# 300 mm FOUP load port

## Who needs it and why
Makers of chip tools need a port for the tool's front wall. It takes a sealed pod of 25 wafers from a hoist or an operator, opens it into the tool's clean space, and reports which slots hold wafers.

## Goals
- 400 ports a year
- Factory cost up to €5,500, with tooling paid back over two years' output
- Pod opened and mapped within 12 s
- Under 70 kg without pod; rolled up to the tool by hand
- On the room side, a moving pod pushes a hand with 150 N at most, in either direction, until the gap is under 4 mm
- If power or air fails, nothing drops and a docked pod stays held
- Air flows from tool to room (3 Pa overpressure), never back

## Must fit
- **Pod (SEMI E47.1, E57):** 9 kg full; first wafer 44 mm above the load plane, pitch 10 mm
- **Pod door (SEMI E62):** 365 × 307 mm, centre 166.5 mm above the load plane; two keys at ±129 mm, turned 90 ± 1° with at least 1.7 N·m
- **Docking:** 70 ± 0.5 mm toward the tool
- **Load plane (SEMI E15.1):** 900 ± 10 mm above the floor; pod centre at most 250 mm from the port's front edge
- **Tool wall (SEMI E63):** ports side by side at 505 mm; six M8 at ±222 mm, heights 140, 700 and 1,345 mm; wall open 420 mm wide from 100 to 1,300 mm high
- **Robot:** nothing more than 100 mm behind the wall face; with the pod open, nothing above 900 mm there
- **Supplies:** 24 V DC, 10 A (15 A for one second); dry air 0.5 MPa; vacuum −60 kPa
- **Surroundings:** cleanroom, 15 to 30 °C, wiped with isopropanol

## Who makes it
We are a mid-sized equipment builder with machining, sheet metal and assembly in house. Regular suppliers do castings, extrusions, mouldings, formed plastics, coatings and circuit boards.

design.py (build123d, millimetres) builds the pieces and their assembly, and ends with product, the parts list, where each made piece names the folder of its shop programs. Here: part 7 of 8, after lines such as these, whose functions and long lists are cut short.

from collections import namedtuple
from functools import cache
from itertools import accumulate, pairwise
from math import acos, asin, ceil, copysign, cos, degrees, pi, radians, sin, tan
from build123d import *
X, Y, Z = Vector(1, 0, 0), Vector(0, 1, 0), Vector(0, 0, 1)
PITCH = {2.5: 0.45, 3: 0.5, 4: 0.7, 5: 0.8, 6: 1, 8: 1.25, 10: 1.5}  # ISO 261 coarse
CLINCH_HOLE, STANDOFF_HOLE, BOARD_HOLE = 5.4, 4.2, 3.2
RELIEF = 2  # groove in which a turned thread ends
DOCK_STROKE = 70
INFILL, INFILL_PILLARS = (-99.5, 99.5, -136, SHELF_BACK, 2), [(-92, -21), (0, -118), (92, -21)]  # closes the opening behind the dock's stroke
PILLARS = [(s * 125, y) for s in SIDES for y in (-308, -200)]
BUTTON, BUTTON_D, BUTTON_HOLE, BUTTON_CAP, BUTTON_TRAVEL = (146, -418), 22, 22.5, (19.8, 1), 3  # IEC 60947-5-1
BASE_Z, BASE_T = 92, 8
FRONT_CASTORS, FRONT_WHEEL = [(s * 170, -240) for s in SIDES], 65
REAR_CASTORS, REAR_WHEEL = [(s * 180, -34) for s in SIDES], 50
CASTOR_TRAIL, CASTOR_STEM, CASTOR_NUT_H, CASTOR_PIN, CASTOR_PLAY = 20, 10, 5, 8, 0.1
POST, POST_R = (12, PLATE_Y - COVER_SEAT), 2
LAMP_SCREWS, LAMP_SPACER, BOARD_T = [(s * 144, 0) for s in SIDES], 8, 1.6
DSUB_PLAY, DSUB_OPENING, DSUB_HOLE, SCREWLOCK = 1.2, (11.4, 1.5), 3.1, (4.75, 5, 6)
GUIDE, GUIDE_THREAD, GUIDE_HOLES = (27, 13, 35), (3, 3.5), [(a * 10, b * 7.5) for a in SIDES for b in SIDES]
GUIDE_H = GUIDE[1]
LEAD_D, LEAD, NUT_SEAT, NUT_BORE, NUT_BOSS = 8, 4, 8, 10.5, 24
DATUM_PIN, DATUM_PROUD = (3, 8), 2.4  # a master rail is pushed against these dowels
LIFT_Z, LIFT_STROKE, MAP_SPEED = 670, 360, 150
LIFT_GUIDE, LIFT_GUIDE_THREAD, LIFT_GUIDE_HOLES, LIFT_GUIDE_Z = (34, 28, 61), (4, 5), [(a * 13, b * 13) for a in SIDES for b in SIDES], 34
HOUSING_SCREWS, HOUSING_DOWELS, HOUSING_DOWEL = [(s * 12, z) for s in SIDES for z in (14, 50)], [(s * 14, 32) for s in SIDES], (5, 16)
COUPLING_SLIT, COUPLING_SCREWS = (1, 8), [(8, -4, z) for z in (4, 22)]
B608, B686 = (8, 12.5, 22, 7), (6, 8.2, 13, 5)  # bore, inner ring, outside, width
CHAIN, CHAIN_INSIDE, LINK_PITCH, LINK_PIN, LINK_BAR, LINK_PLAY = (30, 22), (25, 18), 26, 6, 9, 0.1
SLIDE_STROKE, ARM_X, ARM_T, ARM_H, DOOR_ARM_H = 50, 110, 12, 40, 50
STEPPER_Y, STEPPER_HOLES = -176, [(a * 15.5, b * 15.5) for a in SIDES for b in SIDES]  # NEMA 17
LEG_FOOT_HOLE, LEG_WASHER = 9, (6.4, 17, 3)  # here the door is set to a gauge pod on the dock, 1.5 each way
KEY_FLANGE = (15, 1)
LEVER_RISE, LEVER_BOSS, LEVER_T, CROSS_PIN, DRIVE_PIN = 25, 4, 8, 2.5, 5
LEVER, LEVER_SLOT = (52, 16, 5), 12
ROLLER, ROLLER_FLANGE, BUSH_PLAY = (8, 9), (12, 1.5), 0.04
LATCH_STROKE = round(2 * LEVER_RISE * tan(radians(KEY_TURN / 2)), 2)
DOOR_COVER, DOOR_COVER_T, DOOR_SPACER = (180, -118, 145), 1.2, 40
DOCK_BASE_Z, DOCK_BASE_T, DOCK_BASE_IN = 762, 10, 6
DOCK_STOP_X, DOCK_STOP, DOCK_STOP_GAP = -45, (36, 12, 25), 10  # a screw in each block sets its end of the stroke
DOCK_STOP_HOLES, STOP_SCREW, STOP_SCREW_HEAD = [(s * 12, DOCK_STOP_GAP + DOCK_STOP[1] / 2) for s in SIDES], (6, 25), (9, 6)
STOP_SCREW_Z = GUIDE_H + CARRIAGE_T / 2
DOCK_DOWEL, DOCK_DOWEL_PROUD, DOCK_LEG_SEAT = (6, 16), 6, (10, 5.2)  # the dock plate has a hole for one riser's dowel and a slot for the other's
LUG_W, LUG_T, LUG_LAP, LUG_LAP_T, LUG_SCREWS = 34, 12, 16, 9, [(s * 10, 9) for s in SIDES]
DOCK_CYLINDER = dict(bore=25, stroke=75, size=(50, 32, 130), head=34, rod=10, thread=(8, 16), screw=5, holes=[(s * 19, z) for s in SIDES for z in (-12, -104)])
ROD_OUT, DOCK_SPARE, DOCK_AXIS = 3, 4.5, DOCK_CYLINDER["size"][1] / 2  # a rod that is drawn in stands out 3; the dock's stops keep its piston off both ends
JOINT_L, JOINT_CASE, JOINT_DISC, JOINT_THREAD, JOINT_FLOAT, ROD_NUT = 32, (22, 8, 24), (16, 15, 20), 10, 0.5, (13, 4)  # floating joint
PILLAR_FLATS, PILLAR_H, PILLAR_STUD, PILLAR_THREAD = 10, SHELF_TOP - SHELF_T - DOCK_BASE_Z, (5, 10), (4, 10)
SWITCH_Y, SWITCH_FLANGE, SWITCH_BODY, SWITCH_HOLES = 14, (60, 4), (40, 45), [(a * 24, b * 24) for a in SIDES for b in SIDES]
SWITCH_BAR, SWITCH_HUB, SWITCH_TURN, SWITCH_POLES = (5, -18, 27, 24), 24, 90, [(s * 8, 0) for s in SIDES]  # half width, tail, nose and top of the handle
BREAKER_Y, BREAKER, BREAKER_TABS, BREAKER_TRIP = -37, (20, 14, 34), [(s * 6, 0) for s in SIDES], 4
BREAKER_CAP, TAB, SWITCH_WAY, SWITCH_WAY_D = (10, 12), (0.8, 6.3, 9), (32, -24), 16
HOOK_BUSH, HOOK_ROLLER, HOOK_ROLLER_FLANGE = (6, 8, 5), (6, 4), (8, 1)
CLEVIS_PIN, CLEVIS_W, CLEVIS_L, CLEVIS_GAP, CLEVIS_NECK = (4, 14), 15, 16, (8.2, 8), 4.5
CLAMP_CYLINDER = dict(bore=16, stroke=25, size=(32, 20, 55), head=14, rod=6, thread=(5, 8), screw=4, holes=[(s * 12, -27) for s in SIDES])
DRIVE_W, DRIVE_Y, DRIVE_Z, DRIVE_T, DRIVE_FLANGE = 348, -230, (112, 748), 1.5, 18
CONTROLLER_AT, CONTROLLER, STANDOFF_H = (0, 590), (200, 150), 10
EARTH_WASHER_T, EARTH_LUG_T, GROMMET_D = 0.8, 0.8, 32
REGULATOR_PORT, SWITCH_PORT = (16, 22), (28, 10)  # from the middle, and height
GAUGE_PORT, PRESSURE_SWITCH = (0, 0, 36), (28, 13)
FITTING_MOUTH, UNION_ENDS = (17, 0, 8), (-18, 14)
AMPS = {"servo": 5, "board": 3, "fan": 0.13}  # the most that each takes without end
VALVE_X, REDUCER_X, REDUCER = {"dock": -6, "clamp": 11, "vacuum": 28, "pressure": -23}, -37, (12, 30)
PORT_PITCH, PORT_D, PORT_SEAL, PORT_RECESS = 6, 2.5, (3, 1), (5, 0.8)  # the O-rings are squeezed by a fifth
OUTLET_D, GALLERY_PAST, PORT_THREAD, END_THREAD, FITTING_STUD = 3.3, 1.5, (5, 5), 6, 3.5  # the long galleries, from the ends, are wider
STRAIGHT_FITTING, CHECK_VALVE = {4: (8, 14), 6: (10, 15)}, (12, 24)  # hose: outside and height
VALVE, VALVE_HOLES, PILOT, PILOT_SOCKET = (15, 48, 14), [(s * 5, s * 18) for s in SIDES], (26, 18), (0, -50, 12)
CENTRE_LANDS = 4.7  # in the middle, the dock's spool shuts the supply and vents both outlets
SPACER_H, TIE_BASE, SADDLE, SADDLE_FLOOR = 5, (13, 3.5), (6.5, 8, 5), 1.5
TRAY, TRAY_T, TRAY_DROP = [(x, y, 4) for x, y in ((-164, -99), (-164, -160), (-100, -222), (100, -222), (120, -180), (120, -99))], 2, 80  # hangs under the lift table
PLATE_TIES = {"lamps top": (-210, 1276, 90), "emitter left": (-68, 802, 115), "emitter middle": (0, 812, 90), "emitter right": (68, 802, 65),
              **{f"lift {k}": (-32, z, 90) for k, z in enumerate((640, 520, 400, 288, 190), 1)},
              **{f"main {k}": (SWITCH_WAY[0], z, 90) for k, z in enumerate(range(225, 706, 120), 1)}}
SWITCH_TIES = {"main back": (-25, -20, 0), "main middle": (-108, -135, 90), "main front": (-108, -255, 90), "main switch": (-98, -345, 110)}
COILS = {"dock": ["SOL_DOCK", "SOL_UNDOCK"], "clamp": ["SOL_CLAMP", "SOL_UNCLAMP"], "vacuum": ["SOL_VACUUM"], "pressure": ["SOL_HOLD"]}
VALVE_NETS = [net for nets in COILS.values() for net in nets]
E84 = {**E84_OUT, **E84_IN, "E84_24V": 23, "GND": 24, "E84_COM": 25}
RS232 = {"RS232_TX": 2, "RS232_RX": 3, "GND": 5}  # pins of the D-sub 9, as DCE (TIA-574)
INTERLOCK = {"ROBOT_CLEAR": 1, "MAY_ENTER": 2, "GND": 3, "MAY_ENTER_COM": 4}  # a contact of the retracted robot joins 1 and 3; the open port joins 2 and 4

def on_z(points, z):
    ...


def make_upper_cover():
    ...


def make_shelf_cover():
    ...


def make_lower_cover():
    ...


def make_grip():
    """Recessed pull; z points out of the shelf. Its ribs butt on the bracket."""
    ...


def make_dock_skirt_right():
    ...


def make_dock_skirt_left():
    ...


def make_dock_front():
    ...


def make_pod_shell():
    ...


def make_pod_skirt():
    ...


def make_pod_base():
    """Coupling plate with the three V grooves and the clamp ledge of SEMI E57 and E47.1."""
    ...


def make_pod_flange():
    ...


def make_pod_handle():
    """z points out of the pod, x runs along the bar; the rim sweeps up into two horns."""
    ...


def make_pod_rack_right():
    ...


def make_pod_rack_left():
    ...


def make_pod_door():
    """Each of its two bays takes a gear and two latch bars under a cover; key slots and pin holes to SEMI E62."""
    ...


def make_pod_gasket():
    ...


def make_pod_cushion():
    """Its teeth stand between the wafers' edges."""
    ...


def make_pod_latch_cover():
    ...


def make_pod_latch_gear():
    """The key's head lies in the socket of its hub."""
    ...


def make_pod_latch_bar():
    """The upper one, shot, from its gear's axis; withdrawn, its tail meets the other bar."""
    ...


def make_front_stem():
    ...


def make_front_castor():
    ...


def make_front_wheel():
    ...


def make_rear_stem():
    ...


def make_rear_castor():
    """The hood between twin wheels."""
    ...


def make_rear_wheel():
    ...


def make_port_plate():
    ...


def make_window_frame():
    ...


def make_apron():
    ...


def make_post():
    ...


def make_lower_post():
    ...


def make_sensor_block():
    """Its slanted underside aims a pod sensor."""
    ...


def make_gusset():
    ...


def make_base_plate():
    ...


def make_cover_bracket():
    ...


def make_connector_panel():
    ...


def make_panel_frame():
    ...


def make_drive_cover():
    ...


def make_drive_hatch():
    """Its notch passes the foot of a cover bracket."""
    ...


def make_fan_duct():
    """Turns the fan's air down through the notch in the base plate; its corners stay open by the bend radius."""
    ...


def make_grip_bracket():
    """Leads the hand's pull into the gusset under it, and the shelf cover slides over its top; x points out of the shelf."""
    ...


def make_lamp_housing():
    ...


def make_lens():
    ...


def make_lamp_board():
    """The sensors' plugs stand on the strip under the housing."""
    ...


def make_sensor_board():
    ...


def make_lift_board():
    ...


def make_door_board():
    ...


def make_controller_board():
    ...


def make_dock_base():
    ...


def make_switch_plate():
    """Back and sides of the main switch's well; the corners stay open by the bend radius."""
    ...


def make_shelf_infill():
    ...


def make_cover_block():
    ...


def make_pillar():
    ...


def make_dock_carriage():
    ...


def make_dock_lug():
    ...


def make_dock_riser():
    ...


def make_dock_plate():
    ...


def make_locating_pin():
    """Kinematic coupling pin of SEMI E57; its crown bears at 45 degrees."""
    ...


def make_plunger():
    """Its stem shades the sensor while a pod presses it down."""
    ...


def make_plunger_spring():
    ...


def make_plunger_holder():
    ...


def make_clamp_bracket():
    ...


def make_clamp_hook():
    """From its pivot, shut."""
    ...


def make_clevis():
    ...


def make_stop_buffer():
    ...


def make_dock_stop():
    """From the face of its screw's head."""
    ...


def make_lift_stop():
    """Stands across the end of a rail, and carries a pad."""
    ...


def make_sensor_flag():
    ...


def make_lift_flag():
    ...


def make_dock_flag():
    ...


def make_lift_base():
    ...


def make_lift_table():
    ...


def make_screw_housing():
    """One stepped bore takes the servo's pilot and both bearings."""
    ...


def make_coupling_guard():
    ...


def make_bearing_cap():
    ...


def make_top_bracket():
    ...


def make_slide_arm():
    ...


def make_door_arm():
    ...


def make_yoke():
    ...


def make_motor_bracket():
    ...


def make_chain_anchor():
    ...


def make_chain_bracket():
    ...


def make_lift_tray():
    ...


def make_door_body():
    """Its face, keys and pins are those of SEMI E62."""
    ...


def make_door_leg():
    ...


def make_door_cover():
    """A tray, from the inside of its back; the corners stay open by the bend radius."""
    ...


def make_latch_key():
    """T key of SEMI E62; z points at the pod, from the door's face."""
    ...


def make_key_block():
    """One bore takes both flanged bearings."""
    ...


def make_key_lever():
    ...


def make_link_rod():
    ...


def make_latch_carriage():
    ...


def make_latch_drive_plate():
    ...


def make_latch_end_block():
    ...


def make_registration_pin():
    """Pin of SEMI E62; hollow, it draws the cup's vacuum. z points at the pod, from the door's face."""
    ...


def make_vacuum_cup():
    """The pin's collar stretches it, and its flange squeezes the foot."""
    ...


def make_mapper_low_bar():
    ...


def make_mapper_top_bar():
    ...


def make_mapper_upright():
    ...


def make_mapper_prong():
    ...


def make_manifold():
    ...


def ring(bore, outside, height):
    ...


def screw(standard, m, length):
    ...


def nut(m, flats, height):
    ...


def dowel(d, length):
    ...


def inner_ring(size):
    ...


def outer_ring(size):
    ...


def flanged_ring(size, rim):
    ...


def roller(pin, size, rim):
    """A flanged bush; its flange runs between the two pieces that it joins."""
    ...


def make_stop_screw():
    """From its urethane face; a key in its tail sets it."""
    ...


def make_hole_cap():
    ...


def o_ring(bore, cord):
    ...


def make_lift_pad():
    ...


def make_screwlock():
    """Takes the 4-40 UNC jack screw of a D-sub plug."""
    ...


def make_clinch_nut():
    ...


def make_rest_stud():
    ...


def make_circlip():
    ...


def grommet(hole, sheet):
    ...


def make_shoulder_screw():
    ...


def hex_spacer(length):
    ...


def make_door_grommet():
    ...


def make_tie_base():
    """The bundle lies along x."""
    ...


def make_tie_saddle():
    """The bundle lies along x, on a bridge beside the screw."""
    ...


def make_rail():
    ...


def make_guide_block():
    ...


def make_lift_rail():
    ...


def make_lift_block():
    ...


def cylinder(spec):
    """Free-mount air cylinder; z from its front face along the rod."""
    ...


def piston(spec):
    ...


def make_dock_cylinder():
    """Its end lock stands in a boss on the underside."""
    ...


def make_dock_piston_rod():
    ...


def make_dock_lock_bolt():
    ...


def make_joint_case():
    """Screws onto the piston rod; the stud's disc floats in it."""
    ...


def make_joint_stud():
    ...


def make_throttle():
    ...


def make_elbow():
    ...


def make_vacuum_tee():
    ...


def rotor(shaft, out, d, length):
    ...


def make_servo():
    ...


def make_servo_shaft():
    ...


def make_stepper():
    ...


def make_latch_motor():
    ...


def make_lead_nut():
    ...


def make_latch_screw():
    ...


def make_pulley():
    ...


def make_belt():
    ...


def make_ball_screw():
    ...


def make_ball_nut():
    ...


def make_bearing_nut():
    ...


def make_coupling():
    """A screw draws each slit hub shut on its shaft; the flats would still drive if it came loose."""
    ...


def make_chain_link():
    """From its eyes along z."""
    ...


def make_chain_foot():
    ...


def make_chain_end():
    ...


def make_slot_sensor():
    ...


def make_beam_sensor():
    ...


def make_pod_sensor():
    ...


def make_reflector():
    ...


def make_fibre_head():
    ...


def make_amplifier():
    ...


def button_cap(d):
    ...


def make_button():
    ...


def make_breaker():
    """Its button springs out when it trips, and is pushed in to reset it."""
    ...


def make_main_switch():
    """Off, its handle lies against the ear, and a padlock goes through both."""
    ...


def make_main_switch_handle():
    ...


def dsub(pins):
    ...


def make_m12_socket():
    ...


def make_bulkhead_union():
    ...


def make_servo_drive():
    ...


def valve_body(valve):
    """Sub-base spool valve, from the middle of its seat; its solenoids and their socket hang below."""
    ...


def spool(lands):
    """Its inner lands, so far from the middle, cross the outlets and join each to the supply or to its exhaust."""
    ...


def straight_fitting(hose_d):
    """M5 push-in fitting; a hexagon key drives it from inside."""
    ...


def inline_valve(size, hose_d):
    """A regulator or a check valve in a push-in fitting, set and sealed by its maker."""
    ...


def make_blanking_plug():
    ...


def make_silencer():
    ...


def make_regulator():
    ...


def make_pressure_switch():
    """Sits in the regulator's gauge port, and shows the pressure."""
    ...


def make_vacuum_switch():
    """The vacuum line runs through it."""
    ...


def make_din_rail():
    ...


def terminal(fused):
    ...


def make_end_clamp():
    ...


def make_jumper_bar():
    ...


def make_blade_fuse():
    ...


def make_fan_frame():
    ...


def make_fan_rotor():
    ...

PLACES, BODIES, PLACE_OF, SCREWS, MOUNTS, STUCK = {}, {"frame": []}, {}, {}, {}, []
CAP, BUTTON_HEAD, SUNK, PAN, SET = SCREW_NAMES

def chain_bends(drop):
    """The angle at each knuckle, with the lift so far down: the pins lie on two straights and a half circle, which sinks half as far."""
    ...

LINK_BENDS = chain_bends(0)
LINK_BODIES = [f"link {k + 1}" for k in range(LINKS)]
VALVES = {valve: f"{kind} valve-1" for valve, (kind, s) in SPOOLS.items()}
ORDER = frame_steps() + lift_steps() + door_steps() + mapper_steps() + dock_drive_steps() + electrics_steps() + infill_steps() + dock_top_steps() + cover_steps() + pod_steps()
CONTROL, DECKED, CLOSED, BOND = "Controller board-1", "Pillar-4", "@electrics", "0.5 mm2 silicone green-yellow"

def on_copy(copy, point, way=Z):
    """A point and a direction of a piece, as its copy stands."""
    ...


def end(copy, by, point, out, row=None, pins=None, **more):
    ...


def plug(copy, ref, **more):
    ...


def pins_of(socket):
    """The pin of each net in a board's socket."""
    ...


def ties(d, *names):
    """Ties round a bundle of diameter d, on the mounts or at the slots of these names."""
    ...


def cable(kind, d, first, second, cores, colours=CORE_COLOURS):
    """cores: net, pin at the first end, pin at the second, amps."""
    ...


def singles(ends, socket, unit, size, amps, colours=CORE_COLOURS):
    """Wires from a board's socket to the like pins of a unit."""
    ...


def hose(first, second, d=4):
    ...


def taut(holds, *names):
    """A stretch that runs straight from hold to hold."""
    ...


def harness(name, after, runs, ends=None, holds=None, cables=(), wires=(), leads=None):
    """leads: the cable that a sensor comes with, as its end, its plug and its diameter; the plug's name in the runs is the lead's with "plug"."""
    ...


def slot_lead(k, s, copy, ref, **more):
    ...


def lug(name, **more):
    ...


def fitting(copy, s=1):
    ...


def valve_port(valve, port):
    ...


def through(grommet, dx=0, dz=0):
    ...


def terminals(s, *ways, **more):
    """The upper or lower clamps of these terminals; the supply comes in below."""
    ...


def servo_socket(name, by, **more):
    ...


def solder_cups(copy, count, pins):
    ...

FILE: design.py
def supply_wiring():
    plus, minus, earth = "1.5 mm2 red", "1.5 mm2 blue", "1.5 mm2 green-yellow"
    fed, total = ("earth", "servo fuse", "servo 0 V"), sum(AMPS.values())
    panel = {"inlet": end("Power socket-1", "lead", (0, 0, -14), -Z, X), **terminals(-1, "frame earth", *fed, after=CLOSED), **lug("plate lug"),
             "robot": end("Interlock socket-1", "lead", (0, 0, -14), -Z, X), "robot plug": plug(CONTROL, "J16", after=CLOSED),
             **{name: end("Circuit breaker-1", "spade 6.3", (*tab, -BREAKER[2] - TAB[2]), -Z, after=DECKED) for name, tab in zip(("line", "load"), BREAKER_TABS)},
             **{name: end("Main switch-1", "ferrule", pole, -Z, after=DECKED) for name, pole in zip(("switch in", "switch out"), on_z(SWITCH_POLES, -SWITCH_BODY[1]))},
             "hoist": solder_cups("Hoist socket-1", 25, E84.values()), "hoist plug": plug(CONTROL, "J3", after=CLOSED),
             "host": solder_cups("Host socket-1", 9, RS232.values()), "host plug": plug(CONTROL, "J4", after=CLOSED)}
    servo = {"servo motor": end("Lift servo-1", "lead", (0, -28, -73), -Y, Z), "phases": servo_socket("motor", "pluggable 5.08 6", after=CLOSED, fitted_in_place=True),
             "feedback": servo_socket("encoder", "JST XH 4", after=CLOSED)}
    steps = {"drive": servo_socket("control", "JST PH 7"), "steps": plug(CONTROL, "J2")}
    downward = ties(2.8, "lift 1", "lift 2", "lift 3") | ties(4.8, "lift 4", "lift 5")
    upward = ties(5.2, *[name for name in PLATE_TIES if name.startswith("main")])
    forward = {name: {**hold, "after": DECKED} for name, hold in ties(5.2, *SWITCH_TIES).items()}
    return [
        harness("Connector panel", "@lamp strip", [["inlet", 115, "floor right"], ["plate lug", 205, "floor right"], ["robot", 130, "floor right"], ["hoist", 150, "floor right"], ["host", 135, "floor right"],
                                                   {"via": ["floor right", 205, (42, -70, 125), (32, -25, 180), *taut(upward, *upward), 120, (*SWITCH_WAY, DOCK_BASE_Z - 5), "main back", 165, (-72, -45, 768), *taut(forward, "main middle", "main front")], "cover": "braid"},
                                                   ["main front", 92, "main switch", 85, "load"], ["main switch", 115, (-78, -362, 796), "switch in"], ["switch out", 80, "line"],
                                                   {"via": ["floor right", 36, "floor front", 145, through("panel"), (65, -250, 168), "panel low", 53, "panel"], "cover": "ties"}, ["panel", 50, "feed"], *[["feed", length, way] for length, way in zip((80, 75, 70, 50), ("frame earth", *fed))],
                                                   ["panel", 125, "data", 96, "data high", 67, "hoist plug"], ["data high", 75, "host plug"], ["data high", 68, "robot plug"]],
                panel, ties(12.4, "floor right", "floor front", "panel low", "panel") | ties(10.6, "data", "data high") | ties(7.2, "feed") | upward | forward,
                [cable(kind, d, name, f"{name} plug", [(net, pins[net], pin, 0.05) for net, pin in pins_of(panel[f"{name} plug"]).items()])
                 for name, kind, d, pins in (("hoist", "16x0.14 cable", 6.4, E84), ("host", "3x0.14 screened cable", 4.1, RS232), ("robot", "4x0.14 cable", 3.9, INTERLOCK))],
                [["INLET", "inlet.1", "switch in.1", plus, total], ["GND", "inlet.3", "servo 0 V.1", minus, total],  # pins of IEC 61076-2-111, L coding
                 ["SWITCHED", "switch out.1", "line.1", plus, total], ["SUPPLY", "load.1", "servo fuse.1", plus, total], ["PE", "inlet.5", "earth.1", earth], ["PE", "frame earth.1", "plate lug.1", earth]]),
        harness("Lift servo and sensors", "Coupling guard-1",
                [["servo motor", 340, (-70, -165, 135), through("servo", 3, -2), (-118, -266, 190), "servo", 110, "phases"], ["servo", 120, "feedback"],
                 ["up", 41, *taut(downward, *downward), 150, "floor left", 275, through("servo", -6, 4), (-127, -255, 190), "servo", 115, "lift low", 145, "lift high", 115, "up plug"],
                 ["down", 34, "lift 4"], ["lift high", 100, "down plug"]],
                servo, downward | ties(4.8, "floor left", "lift low", "lift high") | ties(12, "servo"),
                [cable("4x0.75 screened cable", 6.9, "servo motor", "phases", [(net, pin, pin, 0 if net == "PE" else 6) for pin, net in enumerate(("U", "V", "W", "PE"), 1)], ("red", "white", "black", "green-yellow")),
                 cable("2x0.25 cable", 4.2, "servo motor", "phases", [("BRAKE+", 5, 5, 0.3), ("BRAKE-", 6, 6, 0.3)]),
                 cable("4x0.14 screened cable", 4.4, "servo motor", "feedback", [(net, pin + 6, pin, 0.1) for pin, net in enumerate(("ENC_5V", "ENC_D+", "ENC_D-", "ENC_0V"), 1)])],
                leads={"up": slot_lead(1, -1, CONTROL, "J14", after=CLOSED), "down": slot_lead(2, -1, CONTROL, "J15", after=CLOSED)}),
        harness("Servo supply", CLOSED, [["servo inlet", 50, way] for way in fed], {**terminals(1, *fed), "servo inlet": servo_socket("supply", "pluggable 5.08 3")},
                wires=[["PE", "earth.1", "servo inlet.1", earth], ["SERVO_24V", "servo fuse.1", "servo inlet.2", plus, AMPS["servo"]], ["GND", "servo 0 V.1", "servo inlet.3", minus, AMPS["servo"]]]),
        harness("Controller supply", CLOSED, [["board fuse", 100, "supply"], ["board 0 V", 90, "supply"], {"via": ["supply", 115, "board inlet"], "cover": "twisted"}],
                {**terminals(1, "board fuse", "board 0 V"), "board inlet": plug(CONTROL, "J1")}, ties(4.6, "supply"),
                wires=[["VIN", "board fuse.1", "board inlet.1", plus, AMPS["board"]], ["GND", "board 0 V.1", "board inlet.2", minus, AMPS["board"]]]),
        harness("Fan", CLOSED, [{"via": ["fan motor", 85, (-4, -250, 250), "fan"], "cover": "twisted"}, ["fan", 120, (-25, -255, 345), "fan fuse"], ["fan", 85, (-15, -241, 335), "fan 0 V"]],
                {"fan motor": end("Fan-1", "lead", (0, 40, 22), Y, X), **terminals(1, "fan fuse", "fan 0 V")}, ties(2.6, "fan"),
                wires=[["FAN_24V", "fan fuse.1", "fan motor.1", "AWG24 red", AMPS["fan"]], ["GND", "fan 0 V.1", "fan motor.2", "AWG24 blue", AMPS["fan"]]]),
        harness("Earth", CLOSED, [["chassis earth", 40, "cover lug"]], terminals(-1, "chassis earth") | lug("cover lug"), wires=[["PE", "chassis earth.1", "cover lug.1", earth]]),
        harness("Servo steps", CLOSED, [{"via": ["drive", 60, (-72, -260, 490), "steps"], "cover": "twisted"}], steps, wires=singles(steps, "steps", "drive", "AWG26", 0.02))]


def air_hoses():
    def regulator(s, **more):
        return end("Regulator-1", "fitting", (s * REGULATOR_PORT[0], 0, REGULATOR_PORT[1]), X * s, **more)

    vacuum_inlet = end("Inlet fitting-1", "fitting", (0, 0, STRAIGHT_FITTING[6][1]), Z, after=CLOSED)
    air_inlet = end("Check valve-1", "fitting", (0, 0, CHECK_VALVE[1]), Z)
    air_lead = end("Pressure switch-1", "lead", (-PRESSURE_SWITCH[0] / 2, 0, PRESSURE_SWITCH[1] / 2), -X), plug(CONTROL, "J17"), 2.8
    unions = {name: end(f"Bulkhead union-{k}", "fitting", (0, 0, UNION_ENDS[0]), -Z) for k, name in enumerate(("air union", "vacuum union"), 1)}
    coils = {f"{valve} coils": end(VALVES[valve], f"JST PH {len(nets) + 1}", PILOT_SOCKET, -Y, X, keyed="marker sleeve") for valve, nets in COILS.items()} | {"valves": plug(CONTROL, "J5")}
    commons = [["+24V", f"valves.{pin}", f"{valve} coils.1", "AWG26 red", 0.05] for pin, valve in enumerate(COILS, len(VALVE_NETS) + 1)]
    lines = [[net, f"valves.{VALVE_NETS.index(net) + 1}", f"{valve} coils.{pin}", f"AWG26 {colour}", 0.05] for valve, nets in COILS.items() for net, pin, colour in zip(nets, (2, 3), ("black", "white"))]
    return [harness("Air and vacuum supply", "@connectors", [["air union", 320, through("air", -4), (111, -254, 170), "air", 82, "filter"], ["vacuum union", 320, through("air", 4), (119, -254, 170), "air", 83, "vacuum", 79, "vacuum inlet"]],
                    unions | {"filter": regulator(1, after=CLOSED), "vacuum inlet": vacuum_inlet}, ties(10.2, "air") | ties(6, "vacuum"), [hose("air union", "filter", 6), hose("vacuum union", "vacuum inlet", 6)]),
            harness("Regulated air", CLOSED, [["regulated", 102, (30, -249, 318), "air inlet"]], {"regulated": regulator(-1), "air inlet": air_inlet}, cables=[hose("regulated", "air inlet", 6)]),
            harness("Reduced air", CLOSED, [["reducer", 90, (30, -259, 485), (36, -274, 465), "reduced"]],
                    {"reducer": end("Reducer-1", "fitting", (0, 0, REDUCER[1]), Z), "reduced": fitting("Air elbow-1")}, cables=[hose("reducer", "reduced")]),
            harness("Switched vacuum", CLOSED, [["vacuum valve", 105, (113, -244, 472), "vacuum gauge"]],
                    {"vacuum valve": valve_port("vacuum", 1), "vacuum gauge": end("Vacuum switch-1", "fitting", (0, *SWITCH_PORT), Y)}, cables=[hose("vacuum valve", "vacuum gauge")]),
            harness("Valves", CLOSED, [{"via": ["valves", 130, "coils"], "cover": "braid"}, *[["coils", length, (x, -262, 346), f"{valve} coils"] for valve, length, x in zip(COILS, (110, 125, 140, 100), (34, 40, 46, 24))],
                               ["air", 149, "coils", 145, "air plug"]],
                    coils, ties(5.8, "coils"), wires=commons + lines, leads={"air": air_lead})]


def copies(piece, shape):
    return [place * shape for place in PLACES[piece]]


if __name__ == "__main__":
    assembly = Compound(children=[
        *copies("Port plate", make_port_plate()),  # Port plate
        *copies("Post", make_post()),  # Post
        *copies("Lower post", make_lower_post()),  # Lower post
        *copies("Cover spacer", hex_spacer(POST[1])),  # Cover spacer
        *copies("Gusset", make_gusset()),  # Gusset
        *copies("Base plate", make_base_plate()),  # Base plate
        *copies("Cover bracket", make_cover_bracket()),  # Cover bracket
        *copies("Front castor stem", make_front_stem()),  # Front castor stem
        *copies("Front castor", make_front_castor()),  # Front castor
        *copies("Front castor wheel", make_front_wheel()),  # Front castor wheel
        *copies("Rear castor stem", make_rear_stem()),  # Rear castor stem
        *copies("Rear castor", make_rear_castor()),  # Rear castor
        *copies("Rear castor wheel", make_rear_wheel()),  # Rear castor wheel
        *copies("Thin nut M10", nut(CASTOR_STEM, 16, CASTOR_NUT_H)),  # Thin nut M10
        *copies("Window frame", make_window_frame()),  # Window frame
        *copies("Apron", make_apron()),  # Apron
        *copies("Window beam sensor", make_beam_sensor()),  # Window beam sensor
        *copies("Pod sensor", make_pod_sensor()),  # Pod sensor
        *copies("Sensor block", make_sensor_block()),  # Sensor block
        *copies("Reflector", make_reflector()),  # Reflector
        *copies("Lamp housing", make_lamp_housing()),  # Lamp housing
        *copies("Yellow lens", make_lens()),  # Yellow lens
        *copies("Green lens", make_lens()),  # Green lens
        *copies("Grey lens", make_lens()),  # Grey lens
        *copies("Blue lens", make_lens()),  # Blue lens
        *copies("Board spacer", ring(BOARD_HOLE, 6, LAMP_SPACER)),  # Board spacer
        *copies("Lamp board", make_lamp_board()),  # Lamp board
        *copies("Connector panel", make_connector_panel()),  # Connector panel
        *copies("Panel frame", make_panel_frame()),  # Panel frame
        *copies("Power socket", make_m12_socket()),  # Power socket
        *copies("Interlock socket", make_m12_socket()),  # Interlock socket
        *copies("Main switch", make_main_switch()),  # Main switch
        *copies("Main switch handle", make_main_switch_handle()),  # Main switch handle
        *copies("Circuit breaker", make_breaker()),  # Circuit breaker
        *copies("Breaker button", button_cap(BREAKER_CAP[0])),  # Breaker button
        *copies("Bulkhead union", make_bulkhead_union()),  # Bulkhead union
        *copies("Thin nut M12", nut(12, 18, 6)),  # Thin nut M12
        *copies("Hoist socket", dsub(25)),  # Hoist socket
        *copies("Host socket", dsub(9)),  # Host socket
        *copies("Lift rail 15", make_lift_rail()),  # Lift rail 15
        *copies("Datum pin", dowel(*DATUM_PIN)),  # Datum pin
        *copies("Lift block 15", make_lift_block()),  # Lift block 15
        *copies("Lift base", make_lift_base()),  # Lift base
        *copies("Lift stop", make_lift_stop()),  # Lift stop
        *copies("Lift pad", make_lift_pad()),  # Lift pad
        *copies("Slot sensor", make_slot_sensor()),  # Slot sensor
        *copies("Screw housing", make_screw_housing()),  # Screw housing
        *copies("Housing dowel", dowel(*HOUSING_DOWEL)),  # Housing dowel
        *copies("Bearing 708 inner", inner_ring(B608)),  # Bearing 708 inner
        *copies("Bearing 708 outer", outer_ring(B608)),  # Bearing 708 outer
        *copies("Bearing 608 inner", inner_ring(B608)),  # Bearing 608 inner
        *copies("Bearing 608 outer", outer_ring(B608)),  # Bearing 608 outer
        *copies("Bearing cap", make_bearing_cap()),  # Bearing cap
        *copies("Lift table", make_lift_table()),  # Lift table
        *copies("Lift flag", make_lift_flag()),  # Lift flag
        *copies("Chain bracket", make_chain_bracket()),  # Chain bracket
        *copies("Guide rail 12", make_rail()),  # Guide rail 12
        *copies("Guide block 12", make_guide_block()),  # Guide block 12
        *copies("Stop buffer", make_stop_buffer()),  # Stop buffer
        *copies("Slide arm", make_slide_arm()),  # Slide arm
        *copies("Door arm", make_door_arm()),  # Door arm
        *copies("Yoke", make_yoke()),  # Yoke
        *copies("Sensor flag", make_sensor_flag()),  # Sensor flag
        *copies("Slide motor", make_stepper()),  # Slide motor
        *copies("Slide lead screw", rotor(LEAD_D, 80, 26, 22)),  # Slide lead screw
        *copies("Slide lead nut", make_lead_nut()),  # Slide lead nut
        *copies("Motor bracket", make_motor_bracket()),  # Motor bracket
        *copies("Tray spacer", hex_spacer(TRAY_DROP)),  # Tray spacer
        *copies("Lift tray", make_lift_tray()),  # Lift tray
        *copies("Lift board", make_lift_board()),  # Lift board
        *copies("Tie saddle", make_tie_saddle()),  # Tie saddle
        *copies("Tie base", make_tie_base()),  # Tie base
        *copies("Ball screw", make_ball_screw()),  # Ball screw
        *copies("Ball nut", make_ball_nut()),  # Ball nut
        *copies("Bearing lock nut", make_bearing_nut()),  # Bearing lock nut
        *copies("Top bracket", make_top_bracket()),  # Top bracket
        *copies("Circlip", make_circlip()),  # Circlip
        *copies("Coupling", make_coupling()),  # Coupling
        *copies("Lift servo", make_servo()),  # Lift servo
        *copies("Lift servo shaft", make_servo_shaft()),  # Lift servo shaft
        *copies("Coupling guard", make_coupling_guard()),  # Coupling guard
        *copies("Chain anchor", make_chain_anchor()),  # Chain anchor
        *copies("Cable chain foot", make_chain_foot()),  # Cable chain foot
        *copies("Chain link", make_chain_link()),  # Chain link
        *copies("Cable chain end", make_chain_end()),  # Cable chain end
        *copies("Door body", make_door_body()),  # Door body
        *copies("Vacuum cup", make_vacuum_cup()),  # Vacuum cup
        *copies("Registration pin", make_registration_pin()),  # Registration pin
        *copies("Thin nut M8", nut(8, 13, 4)),  # Thin nut M8
        *copies("Vacuum elbow", make_elbow()),  # Vacuum elbow
        *copies("Air elbow", make_elbow()),  # Air elbow
        *copies("Vacuum tee", make_vacuum_tee()),  # Vacuum tee
        *copies("Key block", make_key_block()),  # Key block
        *copies("Bearing F686 inner", inner_ring(B686)),  # Bearing F686 inner
        *copies("Bearing F686 outer", flanged_ring(B686, KEY_FLANGE)),  # Bearing F686 outer
        *copies("Bearing 686 inner", inner_ring(B686)),  # Bearing 686 inner
        *copies("Bearing 686 outer", outer_ring(B686)),  # Bearing 686 outer
        *copies("Latch key", make_latch_key()),  # Latch key
        *copies("Key lever", make_key_lever()),  # Key lever
        *copies("Cross pin", dowel(CROSS_PIN, LEVER[1])),  # Cross pin
        *copies("Latch lead screw", make_latch_screw()),  # Latch lead screw
        *copies("Latch lead nut", make_lead_nut()),  # Latch lead nut
        *copies("Latch carriage", make_latch_carriage()),  # Latch carriage
        *copies("Latch drive plate", make_latch_drive_plate()),  # Latch drive plate
        *copies("Latch end block", make_latch_end_block()),  # Latch end block
        *copies("Latch motor", make_latch_motor()),  # Latch motor
        *copies("Latch motor shaft", rotor(6, 29, 20, 48)),  # Latch motor shaft
        *copies("Pulley", make_pulley()),  # Pulley
        *copies("Latch belt", make_belt()),  # Latch belt
        *copies("Link rod", make_link_rod()),  # Link rod
        *copies("Drive pin", dowel(DRIVE_PIN, 16)),  # Drive pin
        *copies("Latch roller", roller(DRIVE_PIN, ROLLER, ROLLER_FLANGE)),  # Latch roller
        *copies("Door cover", make_door_cover()),  # Door cover
        *copies("Door grommet", make_door_grommet()),  # Door grommet
        *copies("Door spacer", hex_spacer(DOOR_SPACER)),  # Door spacer
        *copies("Door leg", make_door_leg()),  # Door leg
        *copies("Leg washer", ring(*LEG_WASHER)),  # Leg washer
        *copies("Short spacer", ring(BOARD_HOLE, 6, SPACER_H)),  # Short spacer
        *copies("Door board", make_door_board()),  # Door board
        *copies("Mapper low bar", make_mapper_low_bar()),  # Mapper low bar
        *copies("Mapper upright", make_mapper_upright()),  # Mapper upright
        *copies("Mapper top bar", make_mapper_top_bar()),  # Mapper top bar
        *copies("Mapper prong", make_mapper_prong()),  # Mapper prong
        *copies("Fibre head", make_fibre_head()),  # Fibre head
        *copies("Fibre amplifier", make_amplifier()),  # Fibre amplifier
        *copies("Dock base", make_dock_base()),  # Dock base
        *copies("Dock carriage", make_dock_carriage()),  # Dock carriage
        *copies("Dock riser", make_dock_riser()),  # Dock riser
        *copies("Dock dowel", dowel(*DOCK_DOWEL)),  # Dock dowel
        *copies("Dock stop", make_dock_stop()),  # Dock stop
        *copies("Stop screw", make_stop_screw()),  # Stop screw
        *copies("Dock flag", make_dock_flag()),  # Dock flag
        *copies("Hole cap", make_hole_cap()),  # Hole cap
        *copies("Switch plate", make_switch_plate()),  # Switch plate
        *copies("Dock cylinder", make_dock_cylinder()),  # Dock cylinder
        *copies("Dock piston rod", make_dock_piston_rod()),  # Dock piston rod
        *copies("Dock lock bolt", make_dock_lock_bolt()),  # Dock lock bolt
        *copies("Rod nut", nut(DOCK_CYLINDER["thread"][0], *ROD_NUT)),  # Rod nut
        *copies("Floating joint case", make_joint_case()),  # Floating joint case
        *copies("Floating joint stud", make_joint_stud()),  # Floating joint stud
        *copies("Throttle", make_throttle()),  # Throttle
        *copies("Thin nut M6", nut(6, 10, 3)),  # Thin nut M6
        *copies("Dock lug", make_dock_lug()),  # Dock lug
        *copies("Sensor board", make_sensor_board()),  # Sensor board
        *copies("Cover block", make_cover_block()),  # Cover block
        *copies("Pillar", make_pillar()),  # Pillar
        *copies("Drive cover", make_drive_cover()),  # Drive cover
        *copies("Drive hatch", make_drive_hatch()),  # Drive hatch
        *copies("Fan duct", make_fan_duct()),  # Fan duct
        *copies("Clinch nut", make_clinch_nut()),  # Clinch nut
        *copies("Standoff", ring(3, STANDOFF_HOLE, STANDOFF_H)),  # Standoff
        *copies("Grommet", grommet(GROMMET_D, DRIVE_T)),  # Grommet
        *copies("Controller board", make_controller_board()),  # Controller board
        *copies("Servo drive", make_servo_drive()),  # Servo drive
        *copies("Manifold", make_manifold()),  # Manifold
        *copies("Outlet fitting", straight_fitting(4)),  # Outlet fitting
        *copies("Inlet fitting", straight_fitting(6)),  # Inlet fitting
        *copies("Reducer", inline_valve(REDUCER, 4)),  # Reducer
        *copies("Check valve", inline_valve(CHECK_VALVE, 6)),  # Check valve
        *copies("Blanking plug", make_blanking_plug()),  # Blanking plug
        *copies("Silencer", make_silencer()),  # Silencer
        *copies("Port seal", o_ring(*PORT_SEAL)),  # Port seal
        *copies("Dock valve", valve_body("dock")),  # Dock valve
        *copies("Dock spool", spool(CENTRE_LANDS)),  # Dock spool
        *copies("Pressure valve", valve_body("pressure")),  # Pressure valve
        *copies("Pressure spool", spool(PORT_PITCH)),  # Pressure spool
        *copies("Air valve", valve_body("clamp")),  # Air valve
        *copies("Air spool", spool(PORT_PITCH)),  # Air spool
        *copies("Vacuum valve", valve_body("vacuum")),  # Vacuum valve
        *copies("Vacuum spool", spool(PORT_PITCH)),  # Vacuum spool
        *copies("Regulator", make_regulator()),  # Regulator
        *copies("Pressure switch", make_pressure_switch()),  # Pressure switch
        *copies("Vacuum switch", make_vacuum_switch()),  # Vacuum switch
        *copies("DIN rail", make_din_rail()),  # DIN rail
        *copies("Earth terminal", terminal(fused=False)),  # Earth terminal
        *copies("Fuse terminal", terminal(fused=True)),  # Fuse terminal
        *copies("Through terminal", terminal(fused=False)),  # Through terminal
        *copies("End clamp", make_end_clamp()),  # End clamp
        *copies("Jumper bar", make_jumper_bar()),  # Jumper bar
        *copies("Blade fuse 7.5 A", make_blade_fuse()),  # Blade fuse 7.5 A
        *copies("Blade fuse 4 A", make_blade_fuse()),  # Blade fuse 4 A
        *copies("Blade fuse 2 A", make_blade_fuse()),  # Blade fuse 2 A
        *copies("Fan", make_fan_frame()),  # Fan
        *copies("Fan rotor", make_fan_rotor()),  # Fan rotor
        *copies("Earth washer", ring(4.3, 8, EARTH_WASHER_T)),  # Earth washer
        *copies("Lower cover", make_lower_cover()),  # Lower cover
        *copies("Rest stud", make_rest_stud()),  # Rest stud
        *copies("Screwlock", make_screwlock()),  # Screwlock
        *copies("Nut M3", nut(3, 5.5, 2.4)),  # Nut M3
        *copies("Cover washer", ring(5.3, 15, 1.2)),  # Cover washer
        *copies("Shelf cover", make_shelf_cover()),  # Shelf cover
        *copies("Shelf infill", make_shelf_infill()),  # Shelf infill
        *copies("Grip", make_grip()),  # Grip
        *copies("Grip bracket", make_grip_bracket()),  # Grip bracket
        *copies("Operator button", make_button()),  # Operator button
        *copies("Operator button cap", button_cap(BUTTON_CAP[0])),  # Operator button cap
        *copies("Operator button nut", nut(BUTTON_D, 26, 4)),  # Operator button nut
        *copies("Upper cover", make_upper_cover()),  # Upper cover
        *copies("Dock plate", make_dock_plate()),  # Dock plate
        *copies("Locating pin", make_locating_pin()),  # Locating pin
        *copies("Plunger holder", make_plunger_holder()),  # Plunger holder
        *copies("Plunger spring", make_plunger_spring()),  # Plunger spring
        *copies("Plunger", make_plunger()),  # Plunger
        *copies("Clamp cylinder", cylinder(CLAMP_CYLINDER)),  # Clamp cylinder
        *copies("Clamp piston rod", piston(CLAMP_CYLINDER)),  # Clamp piston rod
        *copies("Clevis", make_clevis()),  # Clevis
        *copies("Clamp hook", make_clamp_hook()),  # Clamp hook
        *copies("Hook bush", ring(*HOOK_BUSH)),  # Hook bush
        *copies("Hook roller", roller(CLEVIS_PIN[0], HOOK_ROLLER, HOOK_ROLLER_FLANGE)),  # Hook roller
        *copies("Clevis pin", dowel(*CLEVIS_PIN)),  # Clevis pin
        *copies("Clamp bracket", make_clamp_bracket()),  # Clamp bracket
        *copies("Hook pivot screw", make_shoulder_screw()),  # Hook pivot screw
        *copies("Dock skirt left", make_dock_skirt_left()),  # Dock skirt left

        *copies("Dock skirt right", make_dock_skirt_right()),  # Dock skirt right
        *copies("Dock front", make_dock_front()),  # Dock front
        *copies("Pod base", make_pod_base()),  # Pod base
        *copies("Pod skirt", make_pod_skirt()),  # Pod skirt
        *copies("Pod shell", make_pod_shell()),  # Pod shell
        *copies("Pod flange", make_pod_flange()),  # Pod flange
        *copies("Pod rack left", make_pod_rack_left()),  # Pod rack left
        *copies("Pod rack right", make_pod_rack_right()),  # Pod rack right
        *copies("Pod handle", make_pod_handle()),  # Pod handle
        *copies("Pod door", make_pod_door()),  # Pod door
        *copies("Pod gasket", make_pod_gasket()),  # Pod gasket
        *copies("Pod cushion", make_pod_cushion()),  # Pod cushion
        *copies("Pod latch cover", make_pod_latch_cover()),  # Pod latch cover
        *copies("Pod latch gear", make_pod_latch_gear()),  # Pod latch gear
        *copies("Pod latch bar", make_pod_latch_bar()),  # Pod latch bar
        *copies("Button screw M3x6", screw(BUTTON_HEAD, 3, 6)),  # Button screw M3x6
        *copies("Button screw M3x6, thread lock", screw(BUTTON_HEAD, 3, 6)),  # Button screw M3x6, thread lock
        *copies("Button screw M3x16", screw(BUTTON_HEAD, 3, 16)),  # Button screw M3x16
        *copies("Button screw M4x6", screw(BUTTON_HEAD, 4, 6)),  # Button screw M4x6
        *copies("Button screw M4x8", screw(BUTTON_HEAD, 4, 8)),  # Button screw M4x8
        *copies("Button screw M4x8, thread lock", screw(BUTTON_HEAD, 4, 8)),  # Button screw M4x8, thread lock
        *copies("Button screw M4x20", screw(BUTTON_HEAD, 4, 20)),  # Button screw M4x20
        *copies("Button screw M5x12", screw(BUTTON_HEAD, 5, 12)),  # Button screw M5x12
        *copies("Cap screw M3x8", screw(CAP, 3, 8)),  # Cap screw M3x8
        *copies("Cap screw M3x12", screw(CAP, 3, 12)),  # Cap screw M3x12
        *copies("Cap screw M3x12, thread lock", screw(CAP, 3, 12)),  # Cap screw M3x12, thread lock
        *copies("Cap screw M3x16", screw(CAP, 3, 16)),  # Cap screw M3x16
        *copies("Cap screw M3x20", screw(CAP, 3, 20)),  # Cap screw M3x20
        *copies("Cap screw M4x6", screw(CAP, 4, 6)),  # Cap screw M4x6
        *copies("Cap screw M4x8", screw(CAP, 4, 8)),  # Cap screw M4x8
        *copies("Cap screw M4x10, thread lock", screw(CAP, 4, 10)),  # Cap screw M4x10, thread lock
        *copies("Cap screw M4x12", screw(CAP, 4, 12)),  # Cap screw M4x12
        *copies("Cap screw M4x16", screw(CAP, 4, 16)),  # Cap screw M4x16
        *copies("Cap screw M4x20", screw(CAP, 4, 20)),  # Cap screw M4x20
        *copies("Cap screw M4x25", screw(CAP, 4, 25)),  # Cap screw M4x25
        *copies("Cap screw M4x30", screw(CAP, 4, 30)),  # Cap screw M4x30
        *copies("Cap screw M4x35", screw(CAP, 4, 35)),  # Cap screw M4x35
        *copies("Cap screw M4x45", screw(CAP, 4, 45)),  # Cap screw M4x45
        *copies("Cap screw M5x16", screw(CAP, 5, 16)),  # Cap screw M5x16
        *copies("Cap screw M5x35", screw(CAP, 5, 35)),  # Cap screw M5x35
        *copies("Cap screw M5x40", screw(CAP, 5, 40)),  # Cap screw M5x40
        *copies("Cap screw M6x20", screw(CAP, 6, 20)),  # Cap screw M6x20
        *copies("Cap screw M6x25", screw(CAP, 6, 25)),  # Cap screw M6x25
        *copies("Cap screw M6x30", screw(CAP, 6, 30)),  # Cap screw M6x30
        *copies("Cap screw M6x45", screw(CAP, 6, 45)),  # Cap screw M6x45
        *copies("Pan screw M4x8", screw(PAN, 4, 8)),  # Pan screw M4x8
        *copies("Pan screw M4x10", screw(PAN, 4, 10)),  # Pan screw M4x10
        *copies("Set screw M3x4, thread lock", screw(SET, 3, 4)),  # Set screw M3x4, thread lock
        *copies("Countersunk screw M3x8", screw(SUNK, 3, 8)),  # Countersunk screw M3x8
        *copies("Countersunk screw M4x10", screw(SUNK, 4, 10)),  # Countersunk screw M4x10
        *copies("Countersunk screw M4x12", screw(SUNK, 4, 12)),  # Countersunk screw M4x12
        *copies("Countersunk screw M4x16", screw(SUNK, 4, 16)),  # Countersunk screw M4x16
        *copies("Countersunk screw M5x16", screw(SUNK, 5, 16)),  # Countersunk screw M5x16
        *copies("Countersunk screw M5x20", screw(SUNK, 5, 20)),  # Countersunk screw M5x20
        *copies("Countersunk screw M6x10", screw(SUNK, 6, 10)),  # Countersunk screw M6x10
        *copies("Countersunk screw M6x20", screw(SUNK, 6, 20)),  # Countersunk screw M6x20
    ])

    AL, SHEET_AL, STAINLESS, STEEL = "aluminium 6061-T6", "aluminium 5052-H32", "stainless steel 304", "steel DC01"
    WHITE, PAINT, BRIGHT, ANODISED, BLACK = "#e4e5ea plastic", "#e4e5ea paint", "stainless steel", "anodised aluminium", "black plastic"

    def thread(male, d, start, way, length, pitch=None):
        return {"male": male, "d": d, "pitch": pitch or PITCH[d], "from": Vector(start), "to": Vector(start) + way * length}

    def tapped(d, points, way, length):
        return [thread(False, d, p, way, length) for p in points]

    def made(material, finish, *names, **more):
        return {name: {"folder": name.lower().replace(" ", "_"), "material": material, "finish": finish, **more} for name in names}

    def bought(what, material, finish, grams, threads=None, **more):
        return {"bought": what, "material": material, "finish": finish, "grams": grams, **({"threads": threads} if threads else {}), **more}

    def slide(name, on, point, axis, low, high, **more):
        return {"name": name, "type": "slide", "on": on, "moves": name, "at": point, "axis": axis, "range": [low, high], **more}

    def hinge(name, on, point, axis, **more):
        return {"name": name, "type": "hinge", "on": on, "moves": name, "at": point, "axis": axis, **more}

    def ends(joint, stroke, moving, first, second, start=0):
        return [{"joint": joint, "at": start, "between": [moving, first]}, {"joint": joint, "at": stroke, "between": [moving, second]}]

    def lowering(start, end):
        """The lift sinks and its chain rolls; the first link and the last follow from the loop."""
        drops = [start, *[drop for drop in range(0, LIFT_STROKE, LINK_PITCH) if start < drop < end], end]
        return [{"move": {"lift": b, **{body: round(bend - drawn, 2) for body, bend, drawn in list(zip(LINK_BODIES, chain_bends(b), LINK_BENDS))[1:-1]}},
                 "seconds": round((b - a) / MAP_SPEED, 2), "steady": True} for a, b in pairwise(drops)]

    def seats(points, position):
        return [{"at": point, "size": "H7", "position": position, "ra": 0.8} for point in points]

    def with_fan(steps):
        clock = accumulate(step["seconds"] for step in steps)
        return [{**step, "move": {**step["move"], "fan": round(720 * time)}} if "move" in step else step for step, time in zip(steps, clock)]

    def flow(medium, bar, valve, opens_at, shuts_at, source, sink, others=None):
        """Through the manifold, from one fitting to another."""
        mouths = {side: on_copy(copy, (0, 0, 2))[0] for side, copy in (("in", source), ("out", sink))}
        poses = {pose: {**(others or {}), f"{valve} valve": place} for pose, place in (("open", opens_at), ("shut", shuts_at))}
        return {"of": medium, "bar": bar, **mouths, **poses, "bore": 2}

    def where(copy):
        return PLACE_OF[copy].position

    POD = "300 mm FOUP, 25 slots, SEMI E47.1"
    SERVO = "servo motor 40 mm, 24 V 100 W 0.32 N m 3000 rpm, with encoder, 0.32 N m brake and a flat on its shaft"
    BALL = "ball screw 12 x 4 with flanged nut, ends machined"
    STEPPER = "NEMA 17 stepper motor 24 V 1.5 A 0.4 N m with encoder, lead screw 8 x 4 and nut"
    LATCH_MOTOR = "DC gear motor 32 mm, 24 V 20 W 0.22 N m 750 rpm, with encoder and suppression capacitors"
    LATCH_LEAD = "lead screw 8 x 4 with flanged nut, ends machined"
    DOCK_AIR = "free-mount air cylinder, bore 25, stroke 75, with a spring end lock of 330 N at the rod end and manual release"
    CLAMP_AIR, JOINT_UNIT = "free-mount air cylinder, bore 16, stroke 25, with two reed switches", "floating joint M8 for a piston rod, 0.5 off centre"
    FAN_UNIT, CHAIN_UNIT = "fan 80 x 25 with brushless motor, 24 V 3 W, and finger guard", "cleanroom energy chain 25 x 18, pitch 26, R50, with end connectors"
    FRONT_UNIT, REAR_UNIT, BUTTON_UNIT = "swivel castor 65, M10 levelling stem", "twin-wheel castor 50, M10 levelling stem", "flat push button 22 mm, 24 V, spring return, with nut"
    AIR_VALVE, VACUUM_VALVE = "5/2 sub-base valve 15 mm, bistable, two solenoid actuators 24 V 1 W", "3/2 sub-base vacuum valve 15 mm, solenoid actuator 24 V 1 W, spring return"
    DOCK_VALVE, PRESSURE_VALVE = "5/3 sub-base valve 15 mm, exhaust centre, spring centred, from 0.1 MPa, two solenoid actuators 24 V 1 W", "3/2 sub-base selector valve 15 mm, solenoid actuator 24 V 1 W, spring return"
    BREAKER_UNIT, SWITCH_UNIT = "thermal circuit breaker 28 V 10 A, push to reset", "rotary main switch (switch-disconnector) 24 V DC 20 A, padlockable, for panel mounting"
    PORT_STUD, END_STUD = ([thread(True, m, (0, 0, 0), -Z, FITTING_STUD)] for m in (PORT_THREAD[0], END_THREAD))
    DOCKED = {"dock": DOCK_STROKE}
    UNLATCHED = {**DOCKED, "latch": LATCH_STROKE}
    OPENED, POD_LIFT = {**UNLATCHED, "door": SLIDE_STROKE}, 15
    POD_OFF = {**OPENED, "pod": POD_LIFT}
    SLIDES = (("door", 1), ("mapper", 2))

    product = {
        "name": "300 mm FOUP load port",
        "yearly": 400,
        "pieces": {
            **made(AL, ANODISED, "Port plate", "Post", "Lower post", "Sensor block", "Gusset", "Cover block", "Dock carriage", "Dock riser", "Plunger holder", "Clamp bracket",
                   "Lift base", "Lift stop", "Lift table", "Screw housing", "Bearing cap", "Top bracket", "Slide arm", "Door arm", "Yoke", "Chain anchor", "Door leg", "Key block", "Latch carriage",
                   "Latch drive plate", "Latch end block", "Mapper low bar", "Mapper top bar", "Mapper upright", "Mapper prong", "Manifold"),
            **made(AL, ANODISED, "Dock base", threads=tapped(PILLAR_STUD[0], on_z(PILLARS + INFILL_PILLARS, 0), -Z, DOCK_BASE_T)),
            **made(AL, ANODISED, "Pillar", threads=[thread(True, PILLAR_STUD[0], (0, 0, -RELIEF), -Z, PILLAR_STUD[1] - RELIEF)]),
            **made(AL, ANODISED, "Dock lug", threads=tapped(8, [(0, 0, DOCK_AXIS - GUIDE_H)], -Y, LUG_T)),
            **made(AL, ANODISED, "Dock stop", threads=tapped(STOP_SCREW[0], [(0, DOCK_STOP_GAP, STOP_SCREW_Z)], Y, DOCK_STOP[1])),
            **made(AL, "#9a9696 anodised aluminium", "Window frame", "Door body"),
            **made(AL, PAINT, "Dock plate"),
            **made(SHEET_AL, ANODISED, "Drive cover", "Drive hatch", "Fan duct", "Panel frame", "Door cover", "Lift tray", "Grip bracket", "Cover bracket", "Switch plate"),
            **made(SHEET_AL, PAINT, "Shelf infill"),
            **made(STEEL, PAINT, "Lower cover", "Dock skirt left", "Dock skirt right", "Dock front"),
            **made("mild steel S235", PAINT, "Base plate", threads=tapped(CASTOR_STEM, on_z(FRONT_CASTORS + REAR_CASTORS, 0), -Z, BASE_T)),
            **made(STAINLESS, BRIGHT, "Apron", "Connector panel", "Sensor flag", "Lift flag", "Dock flag", "Motor bracket", "Chain bracket", "Clamp hook", "Clevis",
                   "Coupling guard", "Key lever", "Link rod", "Plunger spring"),
            **made("stainless steel 303", BRIGHT, "Registration pin"),
            **made("stainless steel 17-4PH", BRIGHT, "Latch key"),
            **made("stainless steel 440C", BRIGHT, "Locating pin"),
            **made("ABS", WHITE, "Upper cover", "Shelf cover"),
            **made("ABS", "#d2cebe plastic", "Grip"),
            **made("ABS", "#8e8a8e plastic", "Lamp housing"),
            **made("PC", "#f6f6b4 plastic", "Yellow lens", folder="lens"),
            **made("PC", "#8cc8aa plastic", "Green lens", folder="lens"),
            **made("PC", "#6e9be0 plastic", "Blue lens", folder="lens"),
            **made("PC", "#8e8a8e plastic", "Grey lens", folder="lens"),
            **made("acetal (POM)", BLACK, "Stop buffer", "Plunger"),
            **made("silicone", "black rubber", "Vacuum cup"),
            **made("FR4", "green plastic", "Controller board", "Lamp board", "Sensor board", "Lift board", "Door board"),
            **{name: {"bought": size, "finish": BRIGHT} for name, size in SCREWS.items()},
            **{f"Bearing {size} {part}": {"bought": f"BEARING {size}"} for size in (608, 686) for part in ("inner", "outer")},
            **{f"Bearing F686 {part}": bought("flanged ball bearing F686ZZ, 6 x 13 x 5", "stainless steel 440C", BRIGHT, grams) for part, grams in (("inner", 1), ("outer", 2))},
            **{f"Bearing 708 {part}": bought("angular contact ball bearing 708A, 8 x 22 x 7, sealed, of a preloaded pair", "bearing steel 100Cr6", BRIGHT, grams) for part, grams in (("inner", 4), ("outer", 8))},
            **{f"Thin nut M{m}": {"bought": f"ISO4035 M{m}"} for m in (6, 10)},
            "Thin nut M8": {"bought": "ISO4035 M8x1"},
            "Rod nut": {"bought": "ISO4035 M8"},
            "Thin nut M12": {"bought": "ISO4035 M12x1"},
            **{name: bought(f"hardened dowel pin ISO 8734 C1 {d} x {length}", "stainless steel 440C", BRIGHT, grams)
               for name, d, length, grams in (("Cross pin", CROSS_PIN, LEVER[1], 0.6), ("Drive pin", DRIVE_PIN, 16, 2.4), ("Clevis pin", *CLEVIS_PIN, 1.3))},
            "Latch roller": bought("sintered bronze flanged bush 5 x 8 x 9, impregnated with PFPE oil", "bronze CuSn12", "bronze", 2.5),
            "Hook bush": bought("sintered bronze bush 6 x 8 x 5, impregnated with PFPE oil", "bronze CuSn12", "bronze", 0.8),
            "Hook roller": bought("sintered bronze flanged bush 4 x 6 x 4, impregnated with PFPE oil", "bronze CuSn12", "bronze", 0.7),
            "Datum pin": {"bought": "ISO2338 3x8"},
            "Housing dowel": {"bought": "ISO2338 5x16"},
            "Dock dowel": {"bought": "ISO2338 6x16"},
            "Circlip": {"bought": "DIN6799 6"},
            "Clinch nut": {"bought": "CLINCH M4"},
            "Standoff": {"bought": "STANDOFF M3x10"},
            "Rest stud": {"bought": "STUD M4x8", "finish": PAINT},
            "Nut M3": {"bought": "ISO4032 M3"},
            "Earth washer": bought("serrated lock washer DIN 6798 A 4.3", STAINLESS, BRIGHT, 0.2),
            "Leg washer": bought("thick washer DIN 7349 M6", STAINLESS, BRIGHT, 4.6),
            "Hole cap": bought("push-in rubber cap 40", "rubber EPDM", "black rubber", 4),
            "Cover washer": bought("large washer ISO 7093 M5", STAINLESS, BRIGHT, 1.4),
            "Board spacer": bought("nylon spacer 3.2 x 6 x 8", "PA6", "white plastic", 0.2),
            "Short spacer": bought("nylon spacer 3.2 x 6 x 5", "PA6", "white plastic", 0.1),
            "Tie base": bought("self-adhesive cable tie base 13 x 13", "PA6", "white plastic", 0.3),
            "Tie saddle": bought("cable tie saddle for an M3 screw", "PA6", "white plastic", 0.4),
            **{name: bought(f"hexagon spacer M4 x {length}, male and female", STAINLESS, BRIGHT, grams, [thread(True, 4, (0, 0, 0), -Z, 8), thread(False, 4, (0, 0, length), -Z, 11)])
               for name, length, grams in (("Cover spacer", POST[1], 7), ("Door spacer", DOOR_SPACER, 13), ("Tray spacer", TRAY_DROP, 26))},
            "Hook pivot screw": bought("socket shoulder screw 6 x 6, M5, with locking patch", STAINLESS, BRIGHT, 5, [thread(True, 5, (0, 0, 0), -Z, 9)]),
            "Bearing lock nut": bought("bearing lock nut M8 x 1, self-locking", "steel C45", "blackened steel", 4, [thread(False, 8, (0, 0, 0), Z, 8, 1)]),
            "Grommet": bought("rubber grommet 32", "rubber EPDM", "black rubber", 3),
            "Door grommet": bought("slide-in rubber edge grommet 16", "rubber EPDM", "black rubber", 1),
            "Lift pad": bought("self-adhesive polyurethane bumper 30 x 12 x 5", "rubber PU", "black rubber", 2.1),
            "Stop screw": bought("stop screw M6 x 25 with urethane face and hexagon socket", STAINLESS, BRIGHT, 7, [thread(True, STOP_SCREW[0], (0, 0, STOP_SCREW_HEAD[1]), Z, STOP_SCREW[1])]),
            "Screwlock": bought("D-sub screwlock, 4-40 UNC, with M3 stud", "brass C360", "nickel", 1, [thread(True, 3, (0, 0, 0), -Z, SCREWLOCK[2])]),
            "Guide rail 12": bought("miniature profile rail, size 12, 170 long", "stainless steel 440C", BRIGHT, 110),
            "Guide block 12": bought("miniature guide block, size 12, with wipers", "stainless steel 440C", BRIGHT, 34, tapped(3, on_z(GUIDE_HOLES, GUIDE_H), -Z, GUIDE_THREAD[1])),
            "Lift rail 15": bought("profile rail, size 15, 500 long", "bearing steel 100Cr6", BRIGHT, 750),
            "Lift block 15": bought("guide block, size 15, with wipers and grease nipple", "bearing steel 100Cr6", BRIGHT, 180, tapped(4, on_z(LIFT_GUIDE_HOLES, LIFT_GUIDE[1]), -Z, LIFT_GUIDE_THREAD[1])),
            "Lift servo": bought(SERVO, AL, "black paint", 520),
            "Lift servo shaft": bought(SERVO, "steel C45", BRIGHT, 130),
            "Ball screw": bought(BALL, "bearing steel 100Cr6", BRIGHT, 390, [thread(True, 8, (0, 0, -23), Z, 10, 1)]),
            "Ball nut": bought(BALL, "bearing steel 100Cr6", BRIGHT, 130),
            "Coupling": bought("bellows coupling 25 x 26, 2 N m, clamp hubs with D bores 8 and 6", AL, ANODISED, 28, tapped(3, [(x, COUPLING_SLIT[0] / 2, z) for x, y, z in COUPLING_SCREWS], Y, 8)),
            "Slide motor": bought(STEPPER, "steel C45", "black paint", 230, tapped(3, on_z(STEPPER_HOLES, 0), -Z, 5)),
            "Slide lead screw": bought(STEPPER, STAINLESS, BRIGHT, 120),
